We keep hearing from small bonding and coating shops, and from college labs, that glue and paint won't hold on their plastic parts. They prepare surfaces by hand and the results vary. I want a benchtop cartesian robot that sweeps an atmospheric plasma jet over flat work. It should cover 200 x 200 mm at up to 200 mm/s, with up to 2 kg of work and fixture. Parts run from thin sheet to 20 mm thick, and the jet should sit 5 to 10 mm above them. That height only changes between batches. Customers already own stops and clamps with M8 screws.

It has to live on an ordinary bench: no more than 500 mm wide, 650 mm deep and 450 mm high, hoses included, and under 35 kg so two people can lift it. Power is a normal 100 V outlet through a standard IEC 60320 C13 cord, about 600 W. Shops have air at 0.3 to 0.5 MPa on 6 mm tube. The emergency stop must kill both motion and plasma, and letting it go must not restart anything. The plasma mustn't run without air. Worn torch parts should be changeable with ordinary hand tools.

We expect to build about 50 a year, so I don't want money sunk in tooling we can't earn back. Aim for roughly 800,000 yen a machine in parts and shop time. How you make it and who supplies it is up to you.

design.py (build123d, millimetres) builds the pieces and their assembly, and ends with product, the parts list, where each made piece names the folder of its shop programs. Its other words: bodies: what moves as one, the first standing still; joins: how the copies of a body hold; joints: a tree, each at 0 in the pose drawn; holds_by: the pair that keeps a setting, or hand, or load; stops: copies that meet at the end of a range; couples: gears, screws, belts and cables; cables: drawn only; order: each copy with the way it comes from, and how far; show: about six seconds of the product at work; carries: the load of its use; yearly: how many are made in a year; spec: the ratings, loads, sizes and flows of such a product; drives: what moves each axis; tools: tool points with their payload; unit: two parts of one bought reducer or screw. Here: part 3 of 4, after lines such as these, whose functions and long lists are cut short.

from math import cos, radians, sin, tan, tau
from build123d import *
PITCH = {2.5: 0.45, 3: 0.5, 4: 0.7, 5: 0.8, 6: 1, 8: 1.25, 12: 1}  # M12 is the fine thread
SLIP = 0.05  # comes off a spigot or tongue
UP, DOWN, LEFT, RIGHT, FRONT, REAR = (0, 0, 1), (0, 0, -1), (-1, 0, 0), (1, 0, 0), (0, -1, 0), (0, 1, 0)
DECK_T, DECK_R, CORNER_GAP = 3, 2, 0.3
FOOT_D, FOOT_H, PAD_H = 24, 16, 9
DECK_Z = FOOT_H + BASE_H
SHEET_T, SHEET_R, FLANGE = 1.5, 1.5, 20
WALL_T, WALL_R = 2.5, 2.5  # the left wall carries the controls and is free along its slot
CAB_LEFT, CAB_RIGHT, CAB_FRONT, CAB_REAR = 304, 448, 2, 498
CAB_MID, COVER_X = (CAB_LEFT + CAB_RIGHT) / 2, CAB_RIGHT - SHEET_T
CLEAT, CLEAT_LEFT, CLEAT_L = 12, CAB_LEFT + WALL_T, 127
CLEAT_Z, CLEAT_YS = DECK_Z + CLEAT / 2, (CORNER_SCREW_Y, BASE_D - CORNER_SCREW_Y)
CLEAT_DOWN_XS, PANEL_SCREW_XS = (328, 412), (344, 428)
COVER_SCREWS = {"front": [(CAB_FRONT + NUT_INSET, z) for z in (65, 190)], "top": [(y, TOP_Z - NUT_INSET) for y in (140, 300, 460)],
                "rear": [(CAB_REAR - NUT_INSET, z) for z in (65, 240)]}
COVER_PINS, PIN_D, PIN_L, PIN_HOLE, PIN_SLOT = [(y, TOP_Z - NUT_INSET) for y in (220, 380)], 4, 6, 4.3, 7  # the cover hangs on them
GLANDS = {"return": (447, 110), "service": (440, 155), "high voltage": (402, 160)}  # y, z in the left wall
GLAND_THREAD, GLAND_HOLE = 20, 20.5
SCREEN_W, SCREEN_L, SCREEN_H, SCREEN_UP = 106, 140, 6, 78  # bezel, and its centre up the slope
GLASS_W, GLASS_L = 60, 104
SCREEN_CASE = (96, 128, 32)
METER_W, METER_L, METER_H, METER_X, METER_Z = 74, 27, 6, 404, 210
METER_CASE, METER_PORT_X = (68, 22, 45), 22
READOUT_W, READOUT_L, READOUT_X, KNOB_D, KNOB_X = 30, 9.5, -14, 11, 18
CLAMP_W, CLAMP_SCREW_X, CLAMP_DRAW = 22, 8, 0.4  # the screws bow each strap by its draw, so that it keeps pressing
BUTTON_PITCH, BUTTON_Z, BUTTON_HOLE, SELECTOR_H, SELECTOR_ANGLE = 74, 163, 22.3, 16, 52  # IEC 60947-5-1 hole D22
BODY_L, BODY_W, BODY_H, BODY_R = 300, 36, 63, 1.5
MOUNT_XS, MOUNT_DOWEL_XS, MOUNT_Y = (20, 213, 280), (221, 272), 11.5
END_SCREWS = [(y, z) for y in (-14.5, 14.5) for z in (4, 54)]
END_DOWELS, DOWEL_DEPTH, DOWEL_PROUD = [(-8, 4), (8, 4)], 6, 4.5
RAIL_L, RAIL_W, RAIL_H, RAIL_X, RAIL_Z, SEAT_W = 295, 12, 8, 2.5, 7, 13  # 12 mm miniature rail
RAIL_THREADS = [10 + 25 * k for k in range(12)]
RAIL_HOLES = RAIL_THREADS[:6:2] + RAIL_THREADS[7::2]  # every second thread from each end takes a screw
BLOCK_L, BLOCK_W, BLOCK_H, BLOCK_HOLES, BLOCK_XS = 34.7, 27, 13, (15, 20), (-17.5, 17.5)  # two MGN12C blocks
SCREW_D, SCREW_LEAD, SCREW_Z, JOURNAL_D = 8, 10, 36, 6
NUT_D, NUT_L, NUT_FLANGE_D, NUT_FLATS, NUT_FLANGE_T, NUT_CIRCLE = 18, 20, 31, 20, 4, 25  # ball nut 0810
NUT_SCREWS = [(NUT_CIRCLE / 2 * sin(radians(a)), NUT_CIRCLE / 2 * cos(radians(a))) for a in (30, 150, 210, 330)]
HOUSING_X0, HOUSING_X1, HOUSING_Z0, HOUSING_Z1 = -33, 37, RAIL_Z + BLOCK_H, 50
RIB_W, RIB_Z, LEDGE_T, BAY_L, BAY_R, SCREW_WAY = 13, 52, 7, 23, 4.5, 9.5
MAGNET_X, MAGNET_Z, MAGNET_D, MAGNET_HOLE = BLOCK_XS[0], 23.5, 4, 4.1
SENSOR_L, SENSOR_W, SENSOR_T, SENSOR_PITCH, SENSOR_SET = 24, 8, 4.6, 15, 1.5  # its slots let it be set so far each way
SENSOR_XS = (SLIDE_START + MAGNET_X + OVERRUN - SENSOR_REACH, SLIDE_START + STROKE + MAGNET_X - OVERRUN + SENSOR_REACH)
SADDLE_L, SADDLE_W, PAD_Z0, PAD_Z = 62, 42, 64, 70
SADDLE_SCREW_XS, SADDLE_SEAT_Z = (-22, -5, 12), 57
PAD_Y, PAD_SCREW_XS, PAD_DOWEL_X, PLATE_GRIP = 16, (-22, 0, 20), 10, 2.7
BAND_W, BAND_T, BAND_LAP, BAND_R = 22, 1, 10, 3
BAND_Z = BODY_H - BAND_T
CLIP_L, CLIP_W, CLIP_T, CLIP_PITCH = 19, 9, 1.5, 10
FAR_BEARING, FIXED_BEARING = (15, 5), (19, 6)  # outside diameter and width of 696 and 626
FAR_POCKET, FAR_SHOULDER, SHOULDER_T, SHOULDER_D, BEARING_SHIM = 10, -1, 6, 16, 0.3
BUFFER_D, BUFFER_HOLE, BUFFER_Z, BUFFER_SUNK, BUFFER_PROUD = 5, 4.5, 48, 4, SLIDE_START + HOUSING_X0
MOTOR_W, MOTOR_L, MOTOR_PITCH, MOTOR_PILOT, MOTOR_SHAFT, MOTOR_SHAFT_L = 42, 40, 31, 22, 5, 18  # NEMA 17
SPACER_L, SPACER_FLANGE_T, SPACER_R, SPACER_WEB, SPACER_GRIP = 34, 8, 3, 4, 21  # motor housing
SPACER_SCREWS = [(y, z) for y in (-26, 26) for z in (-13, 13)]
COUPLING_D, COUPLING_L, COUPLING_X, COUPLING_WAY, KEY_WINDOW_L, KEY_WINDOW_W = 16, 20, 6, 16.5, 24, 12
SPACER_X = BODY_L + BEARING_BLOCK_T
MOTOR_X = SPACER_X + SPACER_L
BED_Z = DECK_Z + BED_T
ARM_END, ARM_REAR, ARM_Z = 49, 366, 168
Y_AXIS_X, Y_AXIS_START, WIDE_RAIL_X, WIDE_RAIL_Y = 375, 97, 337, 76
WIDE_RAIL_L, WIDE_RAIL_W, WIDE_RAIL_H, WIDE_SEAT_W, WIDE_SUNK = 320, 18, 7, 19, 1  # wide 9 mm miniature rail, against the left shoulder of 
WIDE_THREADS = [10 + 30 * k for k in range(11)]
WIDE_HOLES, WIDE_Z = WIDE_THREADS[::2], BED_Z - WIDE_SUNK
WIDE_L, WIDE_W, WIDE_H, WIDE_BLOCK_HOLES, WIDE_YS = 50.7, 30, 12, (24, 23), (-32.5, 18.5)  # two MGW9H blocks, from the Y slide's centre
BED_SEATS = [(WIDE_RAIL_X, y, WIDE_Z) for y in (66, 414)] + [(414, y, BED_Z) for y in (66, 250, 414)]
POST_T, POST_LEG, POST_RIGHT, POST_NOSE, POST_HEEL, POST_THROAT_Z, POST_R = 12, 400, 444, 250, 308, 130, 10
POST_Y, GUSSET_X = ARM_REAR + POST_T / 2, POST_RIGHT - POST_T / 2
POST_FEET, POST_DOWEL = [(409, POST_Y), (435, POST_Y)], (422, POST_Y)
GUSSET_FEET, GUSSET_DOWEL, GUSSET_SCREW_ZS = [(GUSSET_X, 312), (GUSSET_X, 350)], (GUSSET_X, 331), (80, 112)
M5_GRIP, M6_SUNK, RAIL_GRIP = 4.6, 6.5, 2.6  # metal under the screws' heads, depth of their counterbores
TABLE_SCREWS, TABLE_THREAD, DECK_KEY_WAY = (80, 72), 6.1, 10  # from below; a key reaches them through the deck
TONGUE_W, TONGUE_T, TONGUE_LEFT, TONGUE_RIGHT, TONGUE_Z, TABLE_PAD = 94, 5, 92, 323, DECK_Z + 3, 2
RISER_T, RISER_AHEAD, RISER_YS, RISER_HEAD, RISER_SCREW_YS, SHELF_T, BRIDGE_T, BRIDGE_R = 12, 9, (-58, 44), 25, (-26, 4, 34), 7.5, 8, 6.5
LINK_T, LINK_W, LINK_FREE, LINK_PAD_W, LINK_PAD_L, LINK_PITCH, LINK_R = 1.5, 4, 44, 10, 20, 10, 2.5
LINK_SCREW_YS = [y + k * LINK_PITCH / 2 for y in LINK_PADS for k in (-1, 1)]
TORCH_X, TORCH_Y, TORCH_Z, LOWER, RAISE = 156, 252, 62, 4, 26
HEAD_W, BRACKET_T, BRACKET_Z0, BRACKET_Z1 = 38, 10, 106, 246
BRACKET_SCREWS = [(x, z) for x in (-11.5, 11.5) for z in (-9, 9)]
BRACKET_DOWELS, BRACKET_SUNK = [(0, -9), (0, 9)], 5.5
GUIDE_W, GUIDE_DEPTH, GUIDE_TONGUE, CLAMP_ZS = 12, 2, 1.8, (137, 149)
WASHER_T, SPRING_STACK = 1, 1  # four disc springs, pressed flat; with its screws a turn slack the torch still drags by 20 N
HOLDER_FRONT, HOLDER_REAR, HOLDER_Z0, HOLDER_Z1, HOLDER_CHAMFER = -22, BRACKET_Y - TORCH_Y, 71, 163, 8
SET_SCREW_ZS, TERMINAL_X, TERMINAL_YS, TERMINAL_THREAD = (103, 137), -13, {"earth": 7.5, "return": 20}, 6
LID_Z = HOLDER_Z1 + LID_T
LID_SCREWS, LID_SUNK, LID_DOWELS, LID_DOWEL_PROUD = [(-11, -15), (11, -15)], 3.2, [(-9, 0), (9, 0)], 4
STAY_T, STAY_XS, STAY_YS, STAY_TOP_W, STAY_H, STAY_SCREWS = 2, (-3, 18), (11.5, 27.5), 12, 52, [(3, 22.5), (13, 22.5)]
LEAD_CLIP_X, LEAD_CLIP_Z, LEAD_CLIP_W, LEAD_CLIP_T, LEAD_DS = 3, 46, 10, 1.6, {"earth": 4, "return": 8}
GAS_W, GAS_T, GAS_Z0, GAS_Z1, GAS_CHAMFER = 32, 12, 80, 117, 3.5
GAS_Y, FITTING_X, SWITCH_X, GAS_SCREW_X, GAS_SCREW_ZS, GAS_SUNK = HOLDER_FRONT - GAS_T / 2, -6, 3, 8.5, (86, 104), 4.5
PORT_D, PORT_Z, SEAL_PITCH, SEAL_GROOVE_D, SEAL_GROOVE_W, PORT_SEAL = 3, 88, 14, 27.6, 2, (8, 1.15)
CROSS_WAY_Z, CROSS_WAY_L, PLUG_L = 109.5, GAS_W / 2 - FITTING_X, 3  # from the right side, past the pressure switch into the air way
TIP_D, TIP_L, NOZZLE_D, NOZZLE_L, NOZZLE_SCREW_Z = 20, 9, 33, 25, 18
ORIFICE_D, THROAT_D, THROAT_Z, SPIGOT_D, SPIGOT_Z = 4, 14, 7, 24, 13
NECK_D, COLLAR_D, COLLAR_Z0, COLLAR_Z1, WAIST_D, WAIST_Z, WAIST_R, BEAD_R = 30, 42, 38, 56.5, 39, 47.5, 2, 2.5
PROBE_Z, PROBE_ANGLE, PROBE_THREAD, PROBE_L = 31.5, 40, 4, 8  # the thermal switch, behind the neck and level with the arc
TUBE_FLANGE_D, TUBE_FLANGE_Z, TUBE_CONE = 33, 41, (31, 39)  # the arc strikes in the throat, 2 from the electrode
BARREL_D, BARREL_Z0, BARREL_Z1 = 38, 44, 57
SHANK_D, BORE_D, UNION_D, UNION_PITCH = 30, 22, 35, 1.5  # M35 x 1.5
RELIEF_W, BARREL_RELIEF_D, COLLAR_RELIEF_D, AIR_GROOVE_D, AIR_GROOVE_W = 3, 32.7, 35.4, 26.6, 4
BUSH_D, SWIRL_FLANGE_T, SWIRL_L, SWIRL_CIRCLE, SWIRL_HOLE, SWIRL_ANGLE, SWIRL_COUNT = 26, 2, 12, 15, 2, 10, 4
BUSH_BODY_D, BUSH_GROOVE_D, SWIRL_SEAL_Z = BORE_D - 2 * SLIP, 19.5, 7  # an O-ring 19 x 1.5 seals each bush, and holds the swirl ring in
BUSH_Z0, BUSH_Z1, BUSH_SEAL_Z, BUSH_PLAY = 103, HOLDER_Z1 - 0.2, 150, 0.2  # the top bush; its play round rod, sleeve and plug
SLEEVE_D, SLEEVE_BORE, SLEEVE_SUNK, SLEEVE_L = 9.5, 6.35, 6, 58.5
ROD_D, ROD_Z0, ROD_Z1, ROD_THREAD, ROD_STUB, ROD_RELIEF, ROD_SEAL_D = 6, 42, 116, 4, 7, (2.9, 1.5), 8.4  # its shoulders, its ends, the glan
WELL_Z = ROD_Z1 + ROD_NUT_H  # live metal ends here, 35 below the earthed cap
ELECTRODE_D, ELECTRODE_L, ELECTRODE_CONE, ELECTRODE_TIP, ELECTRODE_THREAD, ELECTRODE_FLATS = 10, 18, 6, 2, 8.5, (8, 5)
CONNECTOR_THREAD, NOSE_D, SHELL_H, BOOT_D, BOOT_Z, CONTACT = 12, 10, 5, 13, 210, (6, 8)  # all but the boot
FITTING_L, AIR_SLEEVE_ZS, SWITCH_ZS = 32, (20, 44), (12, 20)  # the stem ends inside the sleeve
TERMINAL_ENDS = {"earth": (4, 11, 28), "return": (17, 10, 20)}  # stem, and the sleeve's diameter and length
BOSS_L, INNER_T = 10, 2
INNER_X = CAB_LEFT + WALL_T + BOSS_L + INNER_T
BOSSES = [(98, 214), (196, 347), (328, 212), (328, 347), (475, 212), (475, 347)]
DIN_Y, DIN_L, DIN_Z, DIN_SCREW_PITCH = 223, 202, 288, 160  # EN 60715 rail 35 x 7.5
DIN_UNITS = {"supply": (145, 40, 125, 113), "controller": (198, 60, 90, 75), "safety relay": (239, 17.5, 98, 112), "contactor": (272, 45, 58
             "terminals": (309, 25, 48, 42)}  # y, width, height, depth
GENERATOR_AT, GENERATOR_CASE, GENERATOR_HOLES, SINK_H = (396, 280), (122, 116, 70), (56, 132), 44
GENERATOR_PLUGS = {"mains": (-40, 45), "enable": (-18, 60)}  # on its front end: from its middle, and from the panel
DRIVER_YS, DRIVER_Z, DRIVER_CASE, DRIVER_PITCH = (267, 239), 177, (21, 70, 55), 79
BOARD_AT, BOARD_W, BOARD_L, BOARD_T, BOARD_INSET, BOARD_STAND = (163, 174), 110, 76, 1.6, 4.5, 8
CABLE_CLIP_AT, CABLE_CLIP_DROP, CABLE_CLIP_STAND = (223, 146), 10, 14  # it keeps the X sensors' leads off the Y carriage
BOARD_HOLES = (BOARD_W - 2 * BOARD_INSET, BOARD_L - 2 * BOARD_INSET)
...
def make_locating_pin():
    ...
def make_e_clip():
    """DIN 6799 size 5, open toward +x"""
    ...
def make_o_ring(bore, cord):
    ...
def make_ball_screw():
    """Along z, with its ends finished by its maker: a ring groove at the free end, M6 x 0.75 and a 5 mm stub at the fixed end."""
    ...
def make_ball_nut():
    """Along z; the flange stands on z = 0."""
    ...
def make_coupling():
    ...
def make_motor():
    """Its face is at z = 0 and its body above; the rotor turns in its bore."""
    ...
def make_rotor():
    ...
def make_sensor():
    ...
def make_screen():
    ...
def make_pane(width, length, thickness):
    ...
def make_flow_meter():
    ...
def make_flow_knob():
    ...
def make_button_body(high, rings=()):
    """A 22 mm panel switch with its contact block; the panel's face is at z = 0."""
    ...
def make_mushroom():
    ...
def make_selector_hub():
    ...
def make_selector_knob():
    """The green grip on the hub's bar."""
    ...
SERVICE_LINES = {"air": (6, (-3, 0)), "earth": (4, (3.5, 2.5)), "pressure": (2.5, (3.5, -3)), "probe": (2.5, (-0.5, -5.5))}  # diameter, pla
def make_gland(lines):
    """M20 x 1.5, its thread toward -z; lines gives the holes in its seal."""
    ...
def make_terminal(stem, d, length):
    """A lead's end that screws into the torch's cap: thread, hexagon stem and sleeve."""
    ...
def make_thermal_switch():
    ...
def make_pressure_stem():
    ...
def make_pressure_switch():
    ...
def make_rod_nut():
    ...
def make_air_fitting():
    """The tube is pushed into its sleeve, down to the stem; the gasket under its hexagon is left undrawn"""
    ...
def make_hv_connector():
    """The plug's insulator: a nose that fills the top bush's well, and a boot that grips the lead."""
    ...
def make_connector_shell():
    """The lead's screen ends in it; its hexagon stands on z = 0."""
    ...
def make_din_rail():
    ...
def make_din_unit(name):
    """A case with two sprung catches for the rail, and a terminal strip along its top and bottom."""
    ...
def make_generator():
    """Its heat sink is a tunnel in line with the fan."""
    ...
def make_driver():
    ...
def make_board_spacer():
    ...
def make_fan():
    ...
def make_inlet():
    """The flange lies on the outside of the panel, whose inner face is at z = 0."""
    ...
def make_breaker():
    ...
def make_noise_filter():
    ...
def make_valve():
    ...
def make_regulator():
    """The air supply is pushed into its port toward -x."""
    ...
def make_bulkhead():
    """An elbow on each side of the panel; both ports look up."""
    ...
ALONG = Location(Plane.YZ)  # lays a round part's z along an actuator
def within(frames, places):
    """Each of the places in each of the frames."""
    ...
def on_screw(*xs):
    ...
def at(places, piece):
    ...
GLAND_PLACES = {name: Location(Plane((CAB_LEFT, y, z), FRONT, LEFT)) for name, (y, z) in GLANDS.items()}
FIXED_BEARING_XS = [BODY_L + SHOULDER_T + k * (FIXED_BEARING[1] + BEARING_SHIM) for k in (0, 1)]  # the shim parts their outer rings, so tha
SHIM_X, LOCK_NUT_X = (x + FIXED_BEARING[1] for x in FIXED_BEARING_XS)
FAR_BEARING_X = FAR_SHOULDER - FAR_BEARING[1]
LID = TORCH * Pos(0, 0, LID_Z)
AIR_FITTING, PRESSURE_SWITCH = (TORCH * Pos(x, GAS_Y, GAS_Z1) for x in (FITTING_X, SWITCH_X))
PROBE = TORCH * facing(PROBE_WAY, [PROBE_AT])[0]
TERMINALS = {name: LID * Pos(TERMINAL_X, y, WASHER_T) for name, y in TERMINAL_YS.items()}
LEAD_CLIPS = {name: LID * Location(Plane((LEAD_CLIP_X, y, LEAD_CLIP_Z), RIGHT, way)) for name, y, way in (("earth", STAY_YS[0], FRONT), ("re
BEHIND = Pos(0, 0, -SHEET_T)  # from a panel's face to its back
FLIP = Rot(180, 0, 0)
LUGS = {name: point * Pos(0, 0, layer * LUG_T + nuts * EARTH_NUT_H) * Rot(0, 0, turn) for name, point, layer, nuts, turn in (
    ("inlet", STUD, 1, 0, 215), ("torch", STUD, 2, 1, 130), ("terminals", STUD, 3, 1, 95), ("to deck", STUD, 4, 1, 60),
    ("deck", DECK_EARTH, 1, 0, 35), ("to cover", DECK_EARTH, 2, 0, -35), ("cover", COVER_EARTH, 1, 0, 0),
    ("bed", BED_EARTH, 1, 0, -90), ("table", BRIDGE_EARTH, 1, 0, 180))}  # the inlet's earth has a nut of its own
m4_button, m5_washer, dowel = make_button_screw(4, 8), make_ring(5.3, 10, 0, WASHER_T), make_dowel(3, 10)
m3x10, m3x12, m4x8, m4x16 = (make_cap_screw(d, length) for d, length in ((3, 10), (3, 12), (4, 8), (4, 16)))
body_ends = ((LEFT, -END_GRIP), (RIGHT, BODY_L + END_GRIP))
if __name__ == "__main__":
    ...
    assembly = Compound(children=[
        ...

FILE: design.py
        *at(within(RAILS, facing(DOWN, [(x, 0, -RAIL_GRIP) for x in RAIL_HOLES])) + within([WIDE_RAIL], facing(DOWN, [(x, 0, -RAIL_GRIP) for x in WIDE_HOLES])), m4x8),  # Rail screw
        *at(within(BLOCKS, [Pos(x, y, BLOCK_H + LEDGE_T) for x, y in BLOCK_SCREWS]) + within(WIDE_BLOCKS, [Pos(x, y, WIDE_H + SHELF_T) for x, y in WIDE_SCREWS]), m3x10),  # Block screw
        *at(within(AXES, [Pos(x, MOUNT_Y, -DOWEL_PROUD) for x in MOUNT_DOWEL_XS]), dowel),  # Mount dowel
        *at(SLIDES, make_nut_housing()),  # Nut housing
        *at(within(SLIDES, facing(REAR, [(MAGNET_X, -BLOCK_W / 2, MAGNET_Z)])), make_ring(0, MAGNET_D, 0, 3)),  # Magnet
        *at(on_screw(0), make_ball_screw()),  # Ball screw
        *at(within(SLIDES, [Pos(HOUSING_X1, 0, SCREW_Z) * ALONG]), make_ball_nut()),  # Ball nut
        *at(within(SLIDES, facing(RIGHT, [(HOUSING_X1 + NUT_FLANGE_T, y, SCREW_Z + z) for y, z in NUT_SCREWS])), m3x10),  # Flange screw
        *at(within(AXES, [Pos(BODY_L, 0, 0)]), make_bearing_block()),  # Bearing block
        *at(AXES, make_end_cap()),  # End cap
        *at(within(AXES, facing(RIGHT, [(x, y, z) for x in (-DOWEL_PROUD, BODY_L + DOWEL_PROUD - 10) for y, z in END_DOWELS])), dowel),  # End dowel
        *at(within(AXES, [place for way, x in body_ends for place in facing(way, [(x, y, z) for y, z in END_SCREWS])]), make_cap_screw(3, 16)),  # End screw
        *at(within(AXES, facing(RIGHT, [(x, 0, BUFFER_Z) for x in (-BUFFER_SUNK, BODY_L - BUFFER_PROUD)])), make_ring(0, BUFFER_D, 0, BUFFER_SUNK + BUFFER_PROUD)),  # Buffer
        *at(on_screw(*FIXED_BEARING_XS), make_ring(JOURNAL_D, 10.2, 0, FIXED_BEARING[1])),  # Fixed bearing inner ring
        *at(on_screw(*FIXED_BEARING_XS), make_ring(10.8, FIXED_BEARING[0], 0, FIXED_BEARING[1])),  # Fixed bearing outer ring
        *at(on_screw(LOCK_NUT_X), make_lock_nut()),  # Lock nut
        *at(on_screw(SHIM_X), make_ring(13, FIXED_BEARING[0] - 0.1, 0, BEARING_SHIM)),  # Bearing shim
        *at(on_screw(FAR_BEARING_X), make_ring(JOURNAL_D, 8.9, 0, FAR_BEARING[1])),  # Far bearing inner ring
        *at(on_screw(FAR_BEARING_X), make_ring(9.4, FAR_BEARING[0], 0, FAR_BEARING[1])),  # Far bearing outer ring
        *at(on_screw(FAR_BEARING_X - 0.72), make_e_clip()),  # Retaining ring
        *at(on_screw(SPACER_X + COUPLING_X), make_coupling()),  # Coupling
        *at(on_screw(SPACER_X), make_motor_housing()),  # Motor housing
        *at(within(on_screw(SPACER_X), [Pos(x, y, SPACER_FLANGE_T) for x, y in SPACER_SCREWS]), m4x16),  # Housing screw
        *at(on_screw(MOTOR_X), make_motor()),  # Motor stator
        *at(on_screw(MOTOR_X), make_rotor()),  # Motor rotor
        *at(within(on_screw(MOTOR_X), facing(DOWN, [(x, y, -SPACER_GRIP) for x, y in grid(MOTOR_PITCH, MOTOR_PITCH)])), make_cap_screw(3, 25)),  # Motor screw
        *at(SLIDES, make_saddle()),  # Saddle
        *at(within(SLIDES, [Pos(x, 0, SADDLE_SEAT_Z) for x in SADDLE_SCREW_XS]), m4x16),  # Saddle screw
        *at(within(SLIDES, [Pos(x, y, PAD_Z - 5) for x, y in PAD_DOWELS]), dowel),  # Saddle dowel
        *at(within(AXES, [Pos(0, 0, BAND_Z)]), make_cover_band()),  # Cover band
        *at(within(AXES, [Pos(x, 0, BAND_Z + BAND_T) for x in CLIP_XS]), make_band_clip()),  # Band clip
        *at(within(AXES, [Pos(x, y, BAND_Z + BAND_T + CLIP_T) for x in CLIP_XS for y in CLIP_YS]), make_button_screw(2.5, 8)),  # Band screw
        *at(within(AXES, [Pos(x, -BODY_W / 2, MAGNET_Z) * Rot(90, 0, 0) for x in SENSOR_XS]), make_sensor()),  # Home and limit sensor
        *at(within(AXES, facing(FRONT, [(x, -BODY_W / 2 - SENSOR_T, MAGNET_Z) for x in SENSOR_SCREW_XS])), make_button_screw(2.5, 8)),  # Sensor screw
        X_SLIDE * Pos(0, 0, PAD_Z) * make_carriage_plate(),  # Carriage plate-1
        Y_SLIDE * Pos(0, 0, PAD_Z) * make_bridge_plate(),  # Bridge plate-1
        *at(within(SLIDES, [Pos(x, y, PAD_Z + PLATE_GRIP) for x, y in PAD_SCREWS]), make_cap_screw(3, 8)),  # Plate screw

        Pos(0, 0, DECK_Z) * make_bed(),  # Bed-1
        *at([Pos(point) for point in BED_SEATS], m5_washer),  # Bed washer
        *at([Pos(x, y, z + WASHER_T) for x, y, z in BED_SEATS], make_cap_screw(5, 16)),  # Bed screw
        *at(facing(REAR, [(x, ARM_REAR + M5_GRIP, z) for x, z in ARM_MOUNTS]) + facing(DOWN, [(x, y, BED_Z - M5_GRIP) for x, y in BED_MOUNTS]), make_cap_screw(5, 12)),  # Actuator screw
        Pos(0, ARM_REAR, 0) * make_post(),  # Post-1
        Pos(GUSSET_X, ARM_REAR, BED_Z) * make_gusset(),  # Gusset-1
        *at([Pos(x, y, BED_Z - 6) for x, y in (POST_DOWEL, GUSSET_DOWEL)], make_dowel(4, 12)),  # Post dowel
        *at(facing(DOWN, [(x, y, DECK_Z + M6_SUNK) for x, y in POST_FEET + GUSSET_FEET]), make_cap_screw(6, 16)),  # Post screw
        *at(facing(REAR, [(GUSSET_X, ARM_REAR + POST_T, z) for z in GUSSET_SCREW_ZS]), make_cap_screw(6, 25)),  # Gusset screw
        RISER * make_riser(),  # Riser-1
        LINK * make_drive_link(),  # Drive link-1
        *at([LINK * Pos(0, y, LINK_T) for y in LINK_SCREW_YS], m4x8),  # Link screw
        TABLE * make_tongue(),  # Tongue-1
        *at(within([RISER], facing(DOWN, [(0, y, -TONGUE_T) for y in RISER_SCREW_YS])), make_countersunk_screw(5, 16)),  # Tongue screw
        TABLE * Pos(0, 0, TONGUE_T) * make_table(),  # Table-1
        *at(within([TABLE], facing(DOWN, [(x, y, 0) for x, y in grid(*TABLE_SCREWS)])), make_countersunk_screw(4, 10)),  # Table screw

        BRACKET * make_torch_bracket(),  # Torch bracket-1
        *at(within([BRACKET], facing(REAR, [(x, BRACKET_T - 5, z) for x, z in BRACKET_DOWELS])), dowel),  # Bracket dowel
        *at(within([BRACKET], facing(FRONT, [(x, BRACKET_SUNK, z) for x, z in BRACKET_SCREWS])), make_cap_screw(4, 10)),  # Bracket screw
        TORCH * make_torch_holder(),  # Torch holder-1
        *at(within([TORCH], facing(REAR, [(0, HOLDER_REAR + BRACKET_T, z) for z in CLAMP_ZS])), m5_washer),  # Clamp washer

        *at(within([TORCH], facing(REAR, [(0, HOLDER_REAR + BRACKET_T + WASHER_T, z) for z in CLAMP_ZS])), make_ring(5.2, 10, 0, SPRING_STACK)),  # Clamp spring
        *at(within([TORCH], facing(REAR, [(0, HOLDER_REAR + BRACKET_T + WASHER_T + SPRING_STACK, z) for z in CLAMP_ZS])), make_cap_screw(5, 18)),  # Height clamp screw
        TORCH * make_torch_barrel(),  # Torch barrel-1
        *at([TORCH * Pos(0, 0, PORT_Z + k * SEAL_PITCH / 2) for k in (-1, 1)], make_o_ring(27.5, 1.5)),  # Barrel O-ring
        *at(within([TORCH], facing(SET_SCREW_WAY, [SET_SCREW_WAY * ((SHANK_D - SLIP) / 2 + 6) + Vector(0, 0, z) for z in SET_SCREW_ZS])), make_set_screw(5, 6)),  # Barrel set screw
        TORCH * Pos(0, 0, BARREL_Z0) * make_swirl_ring(),  # Swirl ring-1
        TORCH * Pos(0, 0, BARREL_Z0 + SWIRL_L - SLEEVE_SUNK) * make_ring(SLEEVE_BORE, SLEEVE_D, 0, SLEEVE_L),  # Insulator sleeve-1
        TORCH * make_top_bush(),  # Top bush-1
        *at([TORCH * Pos(0, 0, z) for z in (BARREL_Z0 + SWIRL_SEAL_Z, BUSH_SEAL_Z)], make_o_ring(19, 1.5)),  # Bush O-ring
        TORCH * Pos(0, 0, BUSH_Z0 + SLEEVE_SUNK + SEAL_GROOVE_W / 2) * make_o_ring(ROD_D, 1.5),  # Rod O-ring-1
        TORCH * Pos(0, 0, ROD_Z0) * make_electrode_rod(),  # Electrode rod-1
        TORCH * Pos(0, 0, ROD_Z0 - ELECTRODE_L) * make_electrode(),  # Electrode-1
        TORCH * Pos(0, 0, ROD_Z1) * make_rod_nut(),  # Rod nut-1
        TORCH * Pos(0, 0, HOLDER_Z1) * make_torch_cap(),  # Torch cap-1
        *at([TORCH * Pos(x, y, HOLDER_Z1 - LID_DOWEL_PROUD) for x, y in LID_DOWELS], dowel),  # Cap dowel
        *at([LID * Pos(x, y, -LID_SUNK) for x, y in LID_SCREWS], m3x12),  # Cap screw
        TORCH * make_hv_connector(),  # High-voltage connector-1
        LID * make_connector_shell(),  # Connector shell-1
        TORCH * make_ring(0, CONTACT[0], WELL_Z, WELL_Z + CONTACT[1]),  # Connector contact-1
        LID * make_lead_stay(),  # Lead stay-1
        *at([LID * Pos(x, y, STAY_T) for x, y in STAY_SCREWS], m4x16),  # Stay screw
        LEAD_CLIPS["earth"] * make_lead_clip(LEAD_DS["earth"], STAY_YS[0] - TERMINAL_YS["earth"]),  # Earth clip-1
        LEAD_CLIPS["return"] * make_lead_clip(LEAD_DS["return"], TERMINAL_YS["return"] - STAY_YS[0] - STAY_T),  # Return clip-1
        LEAD_CLIPS["return"] * Pos(0, 0, LEAD_CLIP_T) * make_button_screw(4, 10),  # Lead clip screw-1
        LEAD_CLIPS["earth"] * Pos(0, 0, LEAD_CLIP_T) * make_nut(4, 7, EARTH_NUT_H),  # Lead clip nut-1
        TORCH * make_discharge_tube(),  # Discharge tube-1
        TORCH * make_collar(),  # Collar-1
        TORCH * make_nozzle(),  # Nozzle-1
        TORCH * Pos(0, (SLIP - SPIGOT_D) / 2 - 4, NOZZLE_SCREW_Z) * Rot(90, 0, 0) * make_set_screw(4, 4),  # Nozzle set screw-1
        TORCH * make_gas_block(),  # Gas block-1
        TORCH * Pos(FITTING_X, HOLDER_FRONT - PORT_SEAL[1] / 2, PORT_Z) * Rot(90, 0, 0) * make_o_ring(5, 1.5),  # Port O-ring-1
        *at(within([TORCH], facing(FRONT, [(GAS_SCREW_X, HOLDER_FRONT - GAS_T + GAS_SUNK, z) for z in GAS_SCREW_ZS])), m3x12),  # Gas block screw
        TORCH * facing(RIGHT, [(GAS_W / 2, GAS_Y, CROSS_WAY_Z)])[0] * make_set_screw(3, PLUG_L),  # Cross way plug-1
        AIR_FITTING * make_air_fitting(),  # Air fitting-1
        AIR_FITTING * make_ring(6, 9, *AIR_SLEEVE_ZS),  # Air sleeve-1
        PRESSURE_SWITCH * make_pressure_stem(),  # Pressure switch stem-1
        PRESSURE_SWITCH * make_pressure_switch(),  # Pressure switch-1
        PROBE * make_thermal_switch(),  # Temperature probe-1
        *at(TERMINALS.values(), make_ring(6.4, 11, -WASHER_T, 0)),  # Terminal washer
        TERMINALS["earth"] * make_terminal(*TERMINAL_ENDS["earth"]),  # Earth terminal-1
        TERMINALS["return"] * make_terminal(*TERMINAL_ENDS["return"]),  # Return terminal-1

        make_shell(),  # Shell-1
        Pos(CAB_LEFT, 0, 0) * make_left_wall(),  # Left wall-1
        Pos(0, CAB_REAR, 0) * make_rear_panel(),  # Rear panel-1
        Pos(COVER_X, 0, 0) * make_right_cover(),  # Right cover-1
        *at(facing(RIGHT, [(COVER_X - SHEET_T, y, z) for y, z in COVER_PINS]), make_locating_pin()),  # Cover pin
        *at(facing(LEFT, [(COVER_X - SHEET_T, y, z) for y, z in sum(COVER_SCREWS.values(), [])])
            + facing(FRONT, [(x, CAB_REAR - SHEET_T - WALL_T, z) for x, z in REAR_SCREWS[:3]])
            + facing(LEFT, [(INNER_X - INNER_T, y, z) for y, z in INNER_M4]), make_clinch_nut(4)),  # Panel nut
        *at(facing(LEFT, [(INNER_X - INNER_T, y, z) for y, z in INNER_M3])
            + within([REAR_INSIDE], [Pos(x, z) for x, z in pair(INLET_AT, INLET_PITCH)]), make_clinch_nut(3)),  # Small panel nut
        *at([Pos(CLEAT_LEFT, y, CLEAT_Z) for y in CLEAT_YS], make_cleat()),  # Cleat
        *at(facing(DOWN, [(x, y, DECK_Z - DECK_T) for x, y in CLEAT_SCREWS]), make_button_screw(4, 12)),  # Cleat screw
        *at(facing(FRONT, [(x, CAB_FRONT, CLEAT_Z) for x in PANEL_SCREW_XS]) + facing(LEFT, [(CAB_LEFT, CLEAT_YS[0], CLEAT_Z)]), m4_button),  # Shell screw
        *at(facing(REAR, [(x, CAB_REAR, z) for x, z in REAR_SCREWS]), m4_button),  # Rear screw
        *at(facing(RIGHT, [(CAB_RIGHT, y, z) for y, z in sum(COVER_SCREWS.values(), [])]), m4_button),  # Cover screw
        GLAND_PLACES["return"] * make_gland([(LEAD_DS["return"], (0, 0))]),  # Return gland-1
        GLAND_PLACES["service"] * make_gland(SERVICE_LINES.values()),  # Service gland-1
        GLAND_PLACES["high voltage"] * make_gland([(7, (0, 0))]),  # High-voltage gland-1
        *at(within(GLAND_PLACES.values(), [Pos(0, 0, -WALL_T) * FLIP]), make_nut(GLAND_THREAD, 24, 4)),  # Gland nut

        SCREEN * make_screen(),  # Touch panel-1
        SCREEN * Pos(0, 0, SCREEN_H - 3) * make_pane(GLASS_W + 4, GLASS_L + 4, 2),  # Touch glass-1
        SCREEN * BEHIND * make_screen_clamp(),  # Screen clamp-1
        METER * make_flow_meter(),  # Flow meter-1
        METER * Pos(READOUT_X, 0, METER_H - 3) * make_pane(READOUT_W, READOUT_L, 1.8),  # Flow readout-1
        METER * Pos(KNOB_X, 0, 0) * make_flow_knob(),  # Flow knob-1
        METER * BEHIND * make_meter_clamp(),  # Meter clamp-1
        *at([frame * place for frame, case in ((SCREEN, SCREEN_CASE), (METER, METER_CASE))
             for place in facing(DOWN, [(k * CLAMP_SCREW_X, 0, -case[2] - CLAMP_DRAW - SHEET_T) for k in (-1, 1)])], m4_button),  # Strap screw
        STOP_BUTTON * make_button_body(6),  # Stop button-1
        STOP_BUTTON * make_mushroom(),  # Stop mushroom-1
        SELECTOR * make_button_body(SELECTOR_H, (8, 12)),  # Start selector-1
        SELECTOR * make_selector_hub(),  # Selector hub-1
        SELECTOR * make_selector_knob(),  # Selector knob-1
        *at(within((STOP_BUTTON, SELECTOR), [BEHIND * FLIP]), make_ring(22, 28, 0, 6)),  # Ring nut

        *at(within([INNER], [Pos(y, z, -INNER_T - BOSS_L) for y, z in BOSSES]) + within((DECK_EARTH, COVER_EARTH), [Pos(0, 0, -BOSS_L)]),
            make_ring(4, 8, 0, BOSS_L)),  # Weld boss
        INNER * make_inner_panel(),  # Inner panel-1
        *at(within([INNER], [Pos(y, z) for y, z in BOSSES]), m4_button),  # Inner panel screw
        INNER * Pos(DIN_Y, DIN_Z) * make_din_rail(),  # Mounting rail-1
        *at(within([INNER], [Pos(y, z, 1) for y, z in DIN_SCREWS]), m4_button),  # Mounting rail screw
        INNER * Pos(DIN_UNITS["supply"][0], DIN_Z) * make_din_unit("supply"),  # Power supply-1
        INNER * Pos(DIN_UNITS["controller"][0], DIN_Z) * make_din_unit("controller"),  # Controller-1
        INNER * Pos(DIN_UNITS["safety relay"][0], DIN_Z) * make_din_unit("safety relay"),  # Safety relay-1
        INNER * Pos(DIN_UNITS["contactor"][0], DIN_Z) * make_din_unit("contactor"),  # Contactor-1
        INNER * Pos(DIN_UNITS["terminals"][0], DIN_Z) * make_din_unit("terminals"),  # Terminal row-1
        INNER * Pos(*GENERATOR_AT) * make_generator(),  # Plasma generator-1
        *at(within([INNER], [Pos(y, z, 2) for y, z in grid(*GENERATOR_HOLES, GENERATOR_AT)]), m4_button),  # Generator screw
        *at([INNER * Pos(y, DRIVER_Z) for y in DRIVER_YS], make_driver()),  # Stepper driver
        *at(within([INNER], [Pos(y, z, 2) for y, z in DRIVER_SCREWS]), make_button_screw(3, 6)),  # Driver screw
        *at(within([INNER], [Pos(y, z) for y, z in grid(*BOARD_HOLES, BOARD_AT)]), make_board_spacer()),  # Board spacer
        BOARD * make_interface_board(),  # Interface board-1
        *at(within([BOARD], [Pos(x, y, BOARD_T) for x, y in grid(*BOARD_HOLES)]), make_button_screw(3, 6)),  # Board screw
        INNER * Pos(*CABLE_CLIP_AT) * make_cable_clip(),  # Cable clip-1
        INNER * Pos(*CABLE_CLIP_AT, 2) * m4_button,  # Cable clip screw-1

        REAR_INSIDE * Pos(*FAN_AT) * make_fan(),  # Fan-1
        REAR_INSIDE * Pos(*INLET_AT) * make_inlet(),  # Mains inlet-1
        *at(facing(REAR, [(x, CAB_REAR + 3, z) for x, z in pair(INLET_AT, INLET_PITCH)]), make_button_screw(3, 8)),  # Inlet screw
        REAR_INSIDE * Pos(*BREAKER_AT) * make_breaker(),  # Breaker-1
        REAR_INSIDE * Pos(*FILTER_AT) * make_noise_filter(),  # Noise filter-1
        REAR_INSIDE * Pos(*VALVE_AT) * make_valve(),  # Solenoid valve-1
        REGULATOR * make_regulator(),  # Filter regulator-1
        *at([REAR_INSIDE * Pos(x, z) for x, z in REGULATOR_SCREWS], m4_button),  # Regulator screw
        *at(facing(REAR, [(x, CAB_REAR, z) for x, z in UNIT_SCREWS]), m4_button),  # Unit screw
        REAR_INSIDE * Pos(*BULKHEAD_AT) * make_bulkhead(),  # Air bulkhead-1
        REAR_INSIDE * Pos(*BULKHEAD_AT) * make_nut(12, 18, 6),  # Bulkhead nut-1
        STUD * BEHIND * make_ring(0, 4, 0, 16),  # Earth stud-1
        *at((STUD, DECK_EARTH, COVER_EARTH, BED_EARTH, BRIDGE_EARTH), make_ring(4.3, 8, 0, LUG_T)),  # Earth washer
        *at(LUGS.values(), make_lug()),  # Earth lug
        *at([LUGS[name] * Pos(0, 0, LUG_T) for name in ("inlet", "to deck")], make_nut(4, 7, EARTH_NUT_H)),  # Earth nut
        *at([LUGS[name] * Pos(0, 0, LUG_T) for name in ("to cover", "cover", "bed", "table")], m4_button),  # Earth screw
    ])


# Cables and tubes
# Each is one round cord whatever its cores, and the ties and adhesive clips along it are left undrawn

def rounded(d, corners):
    """A way through the corners on the frame, with bends of a little over three diameters' radius."""
    corners = [Vector(corner) for corner in corners]
    ways = [(b - a).normalized() for a, b in zip(corners, corners[1:])]
    spots = [(corners[0], ways[0])]
    for corner, before, after in zip(corners[1:], ways, ways[1:]):
        reach = 3.2 * d * tan(radians(before.get_angle(after) / 2))
        spots += [(corner - before * reach, before), (corner + after * reach, after)]
    return [spot("frame", point, way) for point, way in spots + [(corners[-1], ways[-1])]]


def spot(body, point, way):
    return [body, [round(v, 2) for v in point], [round(v, 3) for v in way]]


def cable(d, finish, *corners, loop=()):
    return {"d": d, "finish": finish, "through": [spot(*point) for point in loop] + rounded(d, corners)}


def twin(line):
    """Two wires side by side, in the room of that line."""
    def beside(body, point, way, side):
        return spot(body, Vector(point) + Vector(way).cross(Vector(1, -2, 0.5)).normalized() * side * line["d"] / 4, way)
    return [{**line, "d": line["d"] / 2, "through": [beside(*point, side) for point in line["through"]]} for side in (-1, 1)]


def spiral_wrap(body, way, start, radius, d, pitch):
    """A strip wound round a lead, from that far along its way."""
    through = []
    for k in range(int(4 * (way.length - start) / pitch)):
        share = (start + k * pitch / 4) / way.length
        along = way % share
        out = along.cross(Vector(RIGHT)).normalized().rotate(Axis((0, 0, 0), along), 90 * k)
        through.append(spot(body, way @ share + out * radius, (along.cross(out) * tau * radius + along * pitch).normalized()))
    return {"d": d, "finish": BLACK, "through": through}


def on(frame, x=0, y=0, z=0):
    """A point of a sub-assembly, in the machine."""
    return tuple((frame * Pos(x, y, z)).position)


def plug(name, lane):
    """The last two corners of a cable to the interface board: in its lane at that x, and in its plug."""
    x, y, z = on(BOARD, *BOARD_PLUGS[name], BOARD_T + 2)
    return (lane, y, z), (x, y, z)


def terminal(name, aside, level):
    """The first two corners of a cable from a unit on the mounting rail: in its terminal, and straight above or below at that z."""
    y, _, height, depth = DIN_UNITS[name]
    x = INNER_X + depth - 12
    return (x, y + aside, DIN_Z + (height if level > DIN_Z else -height) / 2), (x, y + aside, level)


def driver_plug(k, up, lane):
    x, y, z = on(INNER, DRIVER_YS[k], DRIVER_Z + up, DRIVER_CASE[2] + 8)
    return (lane, y, z), (x, y, z)


def generator_plug(name, lane):
    """The last two corners of a cable to the generator's front end: ahead of it at that y, and in its plug."""
    up, out = GENERATOR_PLUGS[name]
    x, y, z = on(INNER, GENERATOR_AT[0] - GENERATOR_CASE[0] / 2 - 8, GENERATOR_AT[1] + up, out)
    return (x, lane, z), (x, y, z)


def lead_out(name):
    """Where a lead leaves its terminal on the torch's cap, and where it leaves its clip."""
    stem, _, sleeve = TERMINAL_ENDS[name]
    return [("torch", on(TERMINALS[name], z=z), UP) for z in (stem + sleeve, LEAD_CLIP_Z + LEAD_CLIP_W / 2)]


def gland(name, lane, place=(0, 0)):
    """Two corners of a line through a gland: where it leaves the loop, and inside at that x."""
    _, y, z = on(GLAND_PLACES[name], *place)
    return (262, y, z), (lane, y, z)


def rear(unit, aside, up, depth, lane):
    """The first two corners of a line from a unit on the rear panel: on its front, and ahead of it at that y."""
    x, y, z = on(REAR_INSIDE, unit[0] + aside, unit[1] + up, depth)
    return (x, y, z), (x, lane, z)


def lug(name, lead, x=None, y=None, z=None):
    """The first three corners of an earth wire: in its lug, that far ahead of it, and from there over to the given x, y or z."""
    end, ahead = (on(LUGS[name], out, 0, LUG_BARREL / 2) for out in (LUG_L, LUG_L + lead))
    return end, ahead, tuple(old if new is None else new for old, new in zip(ahead, (x, y, z)))


def table_earth():
    """From the bed's lug forward, round a half circle, and back to the lug on the bridge plate."""
    low, high = (Vector(on(LUGS[name], LUG_L, 0, LUG_BARREL / 2)) for name in ("bed", "table"))
    bend, radius = Vector(low.X, (low.Y + high.Y - EARTH_RUN) / 2, low.Z), (high.Z - low.Z) / 2
    return {"d": 3, "finish": EARTH, "through": [spot("frame", low, FRONT), spot("frame", bend, FRONT), spot("frame", bend + Vector(0, -radius, radius), UP), spot("y carriage", high, REAR)]}


def clipped(side):
    """The corners of a lead before and after the cable clip, in the upper (1) or lower (-1) half of its eye."""
    return [on(INNER, y, CABLE_CLIP_AT[1] - CABLE_CLIP_DROP + 1.3 * side, CABLE_CLIP_STAND) for y in (282, 199 + 9 * side)]


BLACK, GREY, EARTH, TUBE = "black rubber", "grey plastic", "#7fa82a plastic", "#2f6fb8 plastic"
GENERATOR_FOOT = GENERATOR_AT[1] - GENERATOR_CASE[1] / 2
METER_IN, METER_OUT = (on(METER, k * METER_PORT_X, 0, -METER_CASE[2] - 10) for k in (1, -1))
SCREEN_PLUG = [on(SCREEN, 20, -36, -SCREEN_CASE[2] - depth) for depth in (8, 36)]
SENSOR_Y = -BODY_W / 2 - SENSOR_T / 2
X_SENSORS = [on(X_AXIS, x + SENSOR_L / 2, SENSOR_Y, MAGNET_Z) for x in SENSOR_XS]
Y_SENSORS = [on(Y_AXIS, x + k * SENSOR_L / 2, SENSOR_Y, MAGNET_Z) for x, k in zip(SENSOR_XS, (1, -1))]
X_MOTOR_PLUG, Y_MOTOR_PLUG = on(X_AXIS, MOTOR_X + MOTOR_L - 7, 0, SCREW_Z + 27), on(Y_AXIS, MOTOR_X + MOTOR_L - 12, 0, SCREW_Z + 24.5)
PROBE_LEAD = [("torch", point, way) for _, point, way in rounded(2.5, [on(PROBE, z=PROBE_L), on(PROBE, z=18), (*on(PROBE, z=18)[:2], TORCH_Z + LID_Z)])]
TIE_AT, TIE_WAY = (187, 366, 285), (-0.1, 0.4, -1)  # a cable tie on the air tube, behind the top of its loop
RETURN_WAY = Spline(lead_out("return")[1][1], (145, 286, 325), (164, 336, 359), (177, 394, 305), tangents=(UP, (0.05, 0.3, -1)))
RETURN_LOOP = [lead_out("return")[0], *[("torch", RETURN_WAY @ (k / 8), RETURN_WAY % (k / 8)) for k in range(9)]]

# Rails
#   100 V AC, 6 A: inlet, 10 A breaker, noise filter, terminal row; from there the 24 V supply and, through the contactor, the generator (4.5 A).
#   24 V DC, 5 A, from the supply: 3 A through a contact of the safety relay and the contactor's third pole to the drivers, 1.5 A through the interface board's fuse to the rest.
#   Earth: from the inlet to the stud on the rear panel; from there to the torch's cap, to the deck and on to the right cover, and to the terminal row.
#     The terminal row earths supply and generator, and the cabinet through its rail, the bare inner panel and the weld bosses. Toothed washers bond the bed to the deck.
#     The arm is bonded to the bed by the post's screws; the table by its screws, tongue, riser, drive link, bridge plate and a high-flex lead of 1.5 mm2 to the bed.
#   Arc: generator, screened lead, the plug's contact, rod nut, rod, electrode, arc, nozzle, tube, barrel, nickel-plated holder and cap, return lead, generator.
# Loads and inputs
#   X and Y motors, 1.5 A a phase: their own 2 A drivers, by four-core cables; pulses from the controller.
#   Home and limit sensors, start selector, flow switch, pressure switch, temperature probe: plugs on the interface board, on to the controller's inputs
#     (one common for those that switch to 0 V, one for those that switch to 24 V).
#   Stop button: two closed contacts, each on a channel of the safety relay. The relay cuts the drivers, the contactor's coil and the generator's enable; the screen stays live.
#     It picks up again only when the selector is turned off and on anew, and only if the contactor's mirror contact shows that it has dropped.
#   Solenoid valve and fan: plugs on the interface board.
#   Generator enable: the board's relay, which pulls in only while the safety relay is in, air flows, the torch has pressure and its neck is under 180 C.
#   Touch panel: 24 V and serial line from the controller.
CABLES = [
    # from the torch: return lead in spiral wrap, high-voltage lead, air, earth, pressure switch, probe
    cable(LEAD_DS["return"], BLACK, *gland("return", INNER_X + 46), on(INNER, GLANDS["return"][0], GENERATOR_FOOT - 10, 46), loop=[*RETURN_LOOP, ("frame", (186, 430, 185), (0.2, 0.3, -1))]),
    cable(7, BLACK, *gland("high voltage", INNER_X + 30), on(INNER, GLANDS["high voltage"][0], GENERATOR_FOOT - 14, 30), loop=[
        *[("torch", on(TORCH, z=BOOT_Z + z), UP) for z in (0, 12)], ("torch", (160, 262, 322), (0.1, 0.55, 1)), ("torch", (172, 308, 348), (0.25, 1, 0)),
        ("x carriage", (178, 356, 295), (0, 0.35, -1)), ("frame", (186, 388, 205), (0.15, 0.2, -1))]),
    cable(6, BLACK, *gland("service", 336, SERVICE_LINES["air"][1]), (336, 443, 197), (424, 400, 201), (424, 290, 205), (424, 180, 205), (420, 130, 197), (METER_OUT[0], 90, METER_OUT[2]), METER_OUT, loop=[
        *[("torch", on(AIR_FITTING, z=z), UP) for z in (FITTING_L, AIR_SLEEVE_ZS[1])], ("torch", (153, 232, 300), (0.15, 0.3, 1)),
        ("x carriage", (179, 300, 351), (0.4, 1, 0)), ("x carriage", (190, 348, 325), (0.05, 0.6, -1)), ("x carriage", TIE_AT, TIE_WAY), ("frame", (198, 420, 200), (0.15, 0.4, -1))]),
    cable(LEAD_DS["earth"], BLACK, *gland("service", 402, SERVICE_LINES["earth"][1]), *lug("torch", 14, y=436.5)[::-1], loop=[
        *lead_out("earth"), ("torch", (149, 268, 328), (0.25, 0.35, 1)), ("x carriage", (168, 302, 362), (0.6, 1, 0)),
        ("x carriage", (181, 366, 320), (0.1, 0.6, -1)), ("x carriage", (188, 398, 265), (0.05, 0.45, -1)), ("frame", (190, 414, 205), (0.1, 0.3, -1))]),
    *twin(cable(2.6, "white plastic", *gland("service", 325, SERVICE_LINES["pressure"][1]), (325, 420, 192), (404, 384, 196), (404, 211, 196), *plug("pressure", 404), loop=[
        ("torch", on(PRESSURE_SWITCH, z=SWITCH_ZS[1]), UP), ("torch", (163, 225, 226), (0, 0.1, 1)), ("torch", (147, 236, 262), (-0.1, 0.3, 1)), ("x carriage", (168, 304, 338), (0.3, 1, 0)),
        ("x carriage", (171, 362, 295), (0.1, 0.5, -1)), ("frame", (183, 404, 205), (0.15, 0.3, -1))])),
    cable(2.5, BLACK, *gland("service", 330, SERVICE_LINES["probe"][1]), (330, 423, 150), (330, 423, 186), (410, 390, 196), (410, 211, 196), *plug("probe", 410), loop=[
        *PROBE_LEAD, ("torch", (168, 281, 262), (-0.15, 0.2, 1)), ("x carriage", (173, 318, 326), (0.1, 1, 0)), ("x carriage", (183, 348, 295), (0.2, 0.5, -1)),
        ("frame", (196, 407, 203), (0.15, 0.35, -1))]),
    spiral_wrap("torch", RETURN_WAY, start=4, radius=5.75, d=3.5, pitch=5),
    {"d": 7, "finish": BLACK, "through": [spot("x carriage", Vector(TIE_AT) + Vector(x, 0, 0), RIGHT) for x in (-3, 8)]},
    # air: regulator, bulkhead, valve, flow meter
    cable(6, TUBE, on(REGULATOR, 18, 0, AIR_PORT_OFF), *[(BULKHEAD_AT[0], CAB_REAR + AIR_PORT_OFF, z) for z in (REGULATOR_AT[1], BULKHEAD_AT[1] + 4)]),
    cable(6, TUBE, *[on(REAR_INSIDE, VALVE_AT[0], z, AIR_PORT_OFF) for z in (BULKHEAD_AT[1] + 4, VALVE_AT[1] - 18)]),
    cable(6, TUBE, *rear(VALVE_AT, 0, -4, 34, 440), (430, 400, 197), (430, 130, 197), (METER_IN[0], 90, METER_IN[2]), METER_IN),
    # mains and earth
    cable(5, BLACK, *rear(INLET_AT, 2, 7, 20.5, 455), on(REAR_INSIDE, BREAKER_AT[0] + 2, BREAKER_AT[1] - 21, 33)),
    cable(5, BLACK, on(REAR_INSIDE, BREAKER_AT[0], BREAKER_AT[1] + 21, 18), on(REAR_INSIDE, BREAKER_AT[0], FILTER_AT[1] - 25, 18)),
    cable(5, BLACK, on(REAR_INSIDE, FILTER_AT[0], FILTER_AT[1] + 25, 20), on(REAR_INSIDE, FILTER_AT[0], 238, 20), on(REAR_INSIDE, 437, 238, 20), (437, 316, 214),
          *terminal("terminals", 7, 214)[::-1]),
    cable(3, EARTH, *rear(INLET_AT, -5, -7, 20.5, 464), (INLET_AT[0] - 5, 464, 51), *lug("inlet", 10, y=464, z=51)[::-1]),
    cable(3, EARTH, *lug("terminals", 11, y=452), (410, 452, 207), (410, 302, 207), *terminal("terminals", -7, 207)[::-1]),
    cable(3, EARTH, *lug("to deck", 11)[:2], *lug("deck", 12, z=89)[::-1]),
    cable(3, EARTH, *lug("to cover", 12, z=175), *lug("cover", 49)[1::-1]),  # slack to take the cover off
    table_earth(),
    cable(5, BLACK, *terminal("terminals", -6, 368), *terminal("supply", 9, 368)[::-1]),
    cable(5, BLACK, *terminal("terminals", 7, 340), *terminal("contactor", 13, 340)[::-1]),
    cable(5, BLACK, terminal("contactor", 15, 0)[0], *generator_plug("mains", DIN_UNITS["contactor"][0] + 15)),
    # 24 V
    cable(4, GREY, *terminal("supply", -11, 205), *plug("supply", 385)),
    cable(4, GREY, *terminal("supply", 13, 211), *terminal("safety relay", -3, 211)[::-1]),
    cable(4, GREY, *terminal("safety relay", 3, 352), *terminal("contactor", -9, 352)[::-1]),
    cable(4, GREY, *terminal("contactor", -1, 232), (398, DRIVER_YS[0], 232), *driver_plug(0, 2.5, 398)),
    cable(4, GREY, *driver_plug(0, -2.5, 395)[::-1], *driver_plug(1, -2.5, 395)),
    # motors and pulses
    cable(4, BLACK, X_MOTOR_PLUG, (X_MOTOR_PLUG[0], 284, ARM_Z), *driver_plug(0, -21, 404)),
    cable(4, BLACK, Y_MOTOR_PLUG, (Y_AXIS_X, 462, Y_MOTOR_PLUG[2]), (388, 428, 125), (388, 428, 209), (392, 335, 209), (392, 297, 190), (420, 278, 156), *driver_plug(1, -21, 420)),
    cable(3, GREY, *terminal("controller", 25, 226), (392, DRIVER_YS[0], 226), *driver_plug(0, 22, 392)),
    cable(3, GREY, *terminal("controller", 10, 226), (398, DRIVER_YS[1], 226), *driver_plug(1, 22, 398)),
    # controller, screen, stop circuit and generator enable
    cable(5, GREY, *terminal("controller", -22, 205), *plug("controller", 362)),
    cable(4, GREY, *SCREEN_PLUG, (396, 115, 217), (396, 180, 217), *terminal("controller", -6, 217)[::-1]),
    cable(4, GREY, on(STOP_BUTTON, z=-46), on(STOP_BUTTON, z=-68), (362, 88, 186), *plug("stop", 362)),
    cable(5, GREY, *terminal("safety relay", 3, 172), *plug("safety relay", 412)),
    cable(4, GREY, on(SELECTOR, z=-46), on(SELECTOR, z=-70), *plug("start", 380)),
    cable(3, GREY, on(METER, 0, -METER_CASE[1] / 2, -30), on(METER, 0, -28, -30), (METER_X, 85, METER_Z - 28), *plug("flow", 392)),
    cable(3, GREY, *terminal("contactor", -16, 230), (362.5, 190, 230), *plug("contactor", 355)),
    cable(3, GREY, *generator_plug("enable", 312)[::-1], (411, 290, 220), (411, 215, 220), *plug("generator", 395)),

    # fan, valve and sensors
    cable(2.5, BLACK, on(REAR_INSIDE, FAN_AT[0] + 20, FAN_AT[1] - FAN_W / 2, 12), (FAN_AT[0] + 20, 484.5, 213), (404, 345, 213), (404, 300, 202), (412, 286, 186), (412, 228, 186), *plug("fan", 394)),
    cable(2.5, GREY, *rear(VALVE_AT, 0, 24, 23, 320), (384, 292, 196), (424, 280, 176), (424, 232, 176), *plug("valve", 385)),
    cable(2.5, BLACK, X_SENSORS[0], (105, *X_SENSORS[0][1:]), (135, 352, 148), (290, 352, 148), (327, 352, 141), (327, 298, 135), *clipped(-1),
          (358, 190, 135), *plug("x home", 358)),
    cable(2.5, BLACK, X_SENSORS[1], (322, *X_SENSORS[1][1:]), (322, 310, 142), *clipped(1), (352, 208, 143), *plug("x limit", 352)),
    # the Y sensors' leads rise ahead of the bridge plate's travel
    cable(2.5, BLACK, Y_SENSORS[0], (Y_SENSORS[0][0], 143, Y_SENSORS[0][2]), (402, 143, 88), (402, 94, 88), (402, 94, 143), *plug("y home", 402)),
    cable(2.5, BLACK, Y_SENSORS[1], (Y_SENSORS[1][0], 308, Y_SENSORS[1][2]), (406, 288, 70), (406, 94, 70), (406, 94, 143), *plug("y limit", 406)),
]


# Product

ALUMINIUM, STEEL, GALVANISED, STAINLESS = "aluminium 6061-T6", "steel DC01", "galvanised steel DX51D", "stainless steel 303"
CABINET_GREY, SLEEVE_GREEN, PLATED = "#48494b paint", "#2f9468 plastic", "zinc steel"


def made(name, material, finish, **more):
    return {name: {"folder": name.lower().replace(" ", "_"), "material": material, "finish": finish, **more}}


def standard(size, *names, **more):
    return {name: {"bought": size, **more} for name in names}


def unit(name, sold_as, finish, material, grams, *threads):
    return {name: {"bought": sold_as, "finish": finish, "material": material, "grams": grams, **({"threads": list(threads)} if threads else {})}}


def thread(d, start, end, male=False, pitch=None):
    return {"male": male, "d": d, "pitch": pitch or PITCH[d], "from": list(start), "to": list(end)}


def tappings(d, points, z0, z1):
    return [thread(d, (x, y, z0), (x, y, z1)) for x, y in points]


def stud(d, z0, z1, pitch=None):
    return thread(d, (0, 0, z0), (0, 0, z1), True, pitch)


def nut(d, z0, z1, pitch=None):
    return thread(d, (0, 0, z0), (0, 0, z1), False, pitch)


GUIDE, WIDE_GUIDE = "miniature profile rail guide MGN12C, two blocks, 295 long, tapped from below", "wide miniature profile rail guide MGW9H, two blocks, 320 long, tapped from below"
BALL_SCREW = "rolled ball screw 8 x 10 with flanged nut, ends finished"
MOTOR = "stepper motor NEMA 17, 1.8 deg, 0.45 N m, 1.5 A"
TOUCH_PANEL, FLOW_METER = "touch panel 4.7 inch, 24 V 5 W", "digital flow switch 50 L/min with needle valve, 24 V 1 W"
STOP_SWITCH, START_SWITCH = "emergency stop switch 22 mm, two closed contacts", "selector switch 22 mm, two positions, one open and one closed contact"
AIR_COUPLER, AIR_SWITCH = "long push-in fitting M5 for 6 mm tube", "miniature air pressure switch M5, closes at 50 mbar, bears 7 bar"
HV_PLUG = "screened high-voltage plug 15 kV, M12 x 1, with sprung contact and cord grip"
STRAP_HOLES = [(k * CLAMP_SCREW_X, 0) for k in (-1, 1)]

PIECES = {
    **made("Deck", STEEL, "#202223 paint"),
    **made("Stiffener", "mild steel S235", "#202223 paint"),
    **made("Shell", STEEL, CABINET_GREY), **made("Left wall", STEEL, CABINET_GREY),
    **made("Rear panel", STEEL, CABINET_GREY), **made("Right cover", STEEL, CABINET_GREY),
    **made("Inner panel", GALVANISED, "zinc steel"), **made("Screen clamp", GALVANISED, "zinc steel"), **made("Meter clamp", GALVANISED, "zinc steel"),
    **made("Actuator body", "aluminium 6063-T6", "aluminium"),
    **made("End cap", ALUMINIUM, "#24457f aluminium"),
    **made("Cover band", "stainless steel 304", "blackened steel"), **made("Band clip", "stainless steel 304", "stainless steel"),
    **made("Tongue", "stainless steel 304", "stainless steel"), **made("Drive link", "stainless steel 304", "stainless steel"),
    **made("Table", ALUMINIUM, "#e6e4da paint"),
    **{name: entry for piece in ("Foot block", "Cleat", "Bed", "Post", "Gusset", "Riser", "Bridge plate", "Bearing block", "Motor housing", "Nut housing",
                                 "Saddle", "Carriage plate", "Gas block") for name, entry in made(piece, ALUMINIUM, "aluminium").items()},
    **made("Torch bracket", ALUMINIUM, "aluminium"), **made("Torch holder", ALUMINIUM, "aluminium"), **made("Torch cap", ALUMINIUM, "aluminium"),
    **made("Lead stay", "stainless steel 304", "blackened steel"),
    **made("Torch barrel", STAINLESS, "stainless steel", threads=[stud(UNION_D, BARREL_Z0, BARREL_Z1 - RELIEF_W, UNION_PITCH)]),
    **made("Collar", STAINLESS, "stainless steel", threads=[nut(UNION_D, TUBE_FLANGE_Z + RELIEF_W, COLLAR_Z1, UNION_PITCH)]),
    **made("Discharge tube", STAINLESS, "stainless steel"), **made("Nozzle", STAINLESS, "#c9cac7 stainless steel"),
    **made("Electrode", "copper", "copper", threads=[nut(ROD_THREAD, ELECTRODE_L, ELECTRODE_L - ELECTRODE_THREAD)]),
    **made("Swirl ring", "PTFE", "white plastic"), **made("Top bush", "PBT-GF30 V0", "white plastic"),
    **made("Interface board", "FR4", "green plastic"),
    **made("Electrode rod", "brass C360", "brass", threads=[stud(ROD_THREAD, z + way * ROD_STUB, z + way * ROD_RELIEF[1]) for z, way in ((0, -1), (ROD_Z1 - ROD_Z0, 1))]),

    **standard("ISO4762 M3x8", "Plate screw"), **standard("ISO4762 M3x10", "Block screw", "Flange screw"), **standard("ISO4762 M3x12", "Gas block screw", "Cap screw", finish=PLATED),
    **standard("ISO4762 M3x16", "End screw"), **standard("ISO4762 M3x25", "Motor screw"),
    **standard("ISO4762 M4x8", "Rail screw", "Link screw"), **standard("ISO4762 M4x10", "Bracket screw"), **standard("ISO4762 M4x16", "Housing screw", "Saddle screw", "Stay screw"),
    **standard("ISO4762 M5x12", "Actuator screw"), **standard("ISO4762 M5x16", "Bed screw"), **standard("ISO4762 M5x18", "Height clamp screw"),
    **standard("ISO4762 M6x16", "Post screw"), **standard("ISO4762 M6x25", "Gusset screw"), **standard("ISO10642 M5x16", "Tongue screw"), **standard("ISO10642 M4x10", "Table screw"),
    **standard("ISO7380 M2.5x8", "Band screw", "Sensor screw", finish=PLATED), **standard("ISO7380 M3x6", "Driver screw", "Board screw", finish=PLATED),
    **standard("ISO7380 M3x8", "Inlet screw", finish=PLATED), **standard("ISO7380 M4x8", "Earth screw", "Cable clip screw", "Regulator screw", finish=PLATED),
    **standard("ISO7380 M4x10", "Lead clip screw"), **standard("ISO4026 M3x3", "Cross way plug"),
    **standard("ISO7380 M4x8", "Shell screw", "Rear screw", "Cover screw", "Strap screw", "Inner panel screw", "Mounting rail screw", "Generator screw", "Unit screw", finish=PLATED),
    **standard("ISO7380 M4x12", "Corner screw", "Cleat screw", finish=PLATED), **standard("ISO4026 M5x6", "Barrel set screw"), **standard("ISO4026 M4x4", "Nozzle set screw"),
    **standard("ISO2338 3x10", "End dowel", "Saddle dowel", "Bracket dowel", "Mount dowel", "Cap dowel"), **standard("ISO2338 4x12", "Post dowel"),
    **standard("ISO4035 M8", "Foot nut"), **standard("ISO4035 M12x1", "Bulkhead nut"),
    **standard("ISO4032 M4", "Earth nut", "Lead clip nut"), **standard("ISO7089 M5", "Clamp washer"), **standard("CLINCH M3", "Small panel nut"),
    **standard("CLINCH M5", "Deck nut"), **standard("CLINCH M4", "Panel nut"), **standard("STUD M4x16", "Earth stud"),
    **standard("BEARING 626", "Fixed bearing inner ring", "Fixed bearing outer ring"), **standard("BEARING 696", "Far bearing inner ring", "Far bearing outer ring"),
    **standard("DIN6799 5", "Retaining ring"), **standard("MAGNET 4x3", "Magnet"),
    **standard("ORING 27.5x1.5", "Barrel O-ring", material="rubber FKM"), **standard("ORING 19x1.5", "Bush O-ring", material="rubber FKM"),
    **standard("ORING 5x1.5", "Port O-ring", material="rubber FKM"), **standard("ORING 6x1.5", "Rod O-ring", material="rubber FKM"),

    **unit("Foot", "levelling foot 24 mm with M8 stud", "black rubber", "steel", 16, stud(8, PAD_H, FOOT_H + 14)),
    **unit("Guide rail", GUIDE, "steel", "bearing steel", 190, *tappings(4, [(x, 0) for x in RAIL_THREADS], 0, RAIL_H)),
    **unit("Guide block", GUIDE, "steel", "bearing steel", 34, *tappings(3, BLOCK_SCREWS, BLOCK_H, BLOCK_H - 3.5)),
    **unit("Wide rail", WIDE_GUIDE, "steel", "bearing steel", 290, *tappings(4, [(x, 0) for x in WIDE_THREADS], 0, WIDE_RAIL_H)),
    **unit("Wide block", WIDE_GUIDE, "steel", "bearing steel", 57, *tappings(3, WIDE_SCREWS, WIDE_H, WIDE_H - 3)),
    **unit("Ball screw", BALL_SCREW, "steel", "bearing steel", 122, stud(JOURNAL_D, LOCK_NUT_X - 1.5, SPACER_X + 4, 0.75)),
    **unit("Ball nut", BALL_SCREW, "steel", "bearing steel", 45),
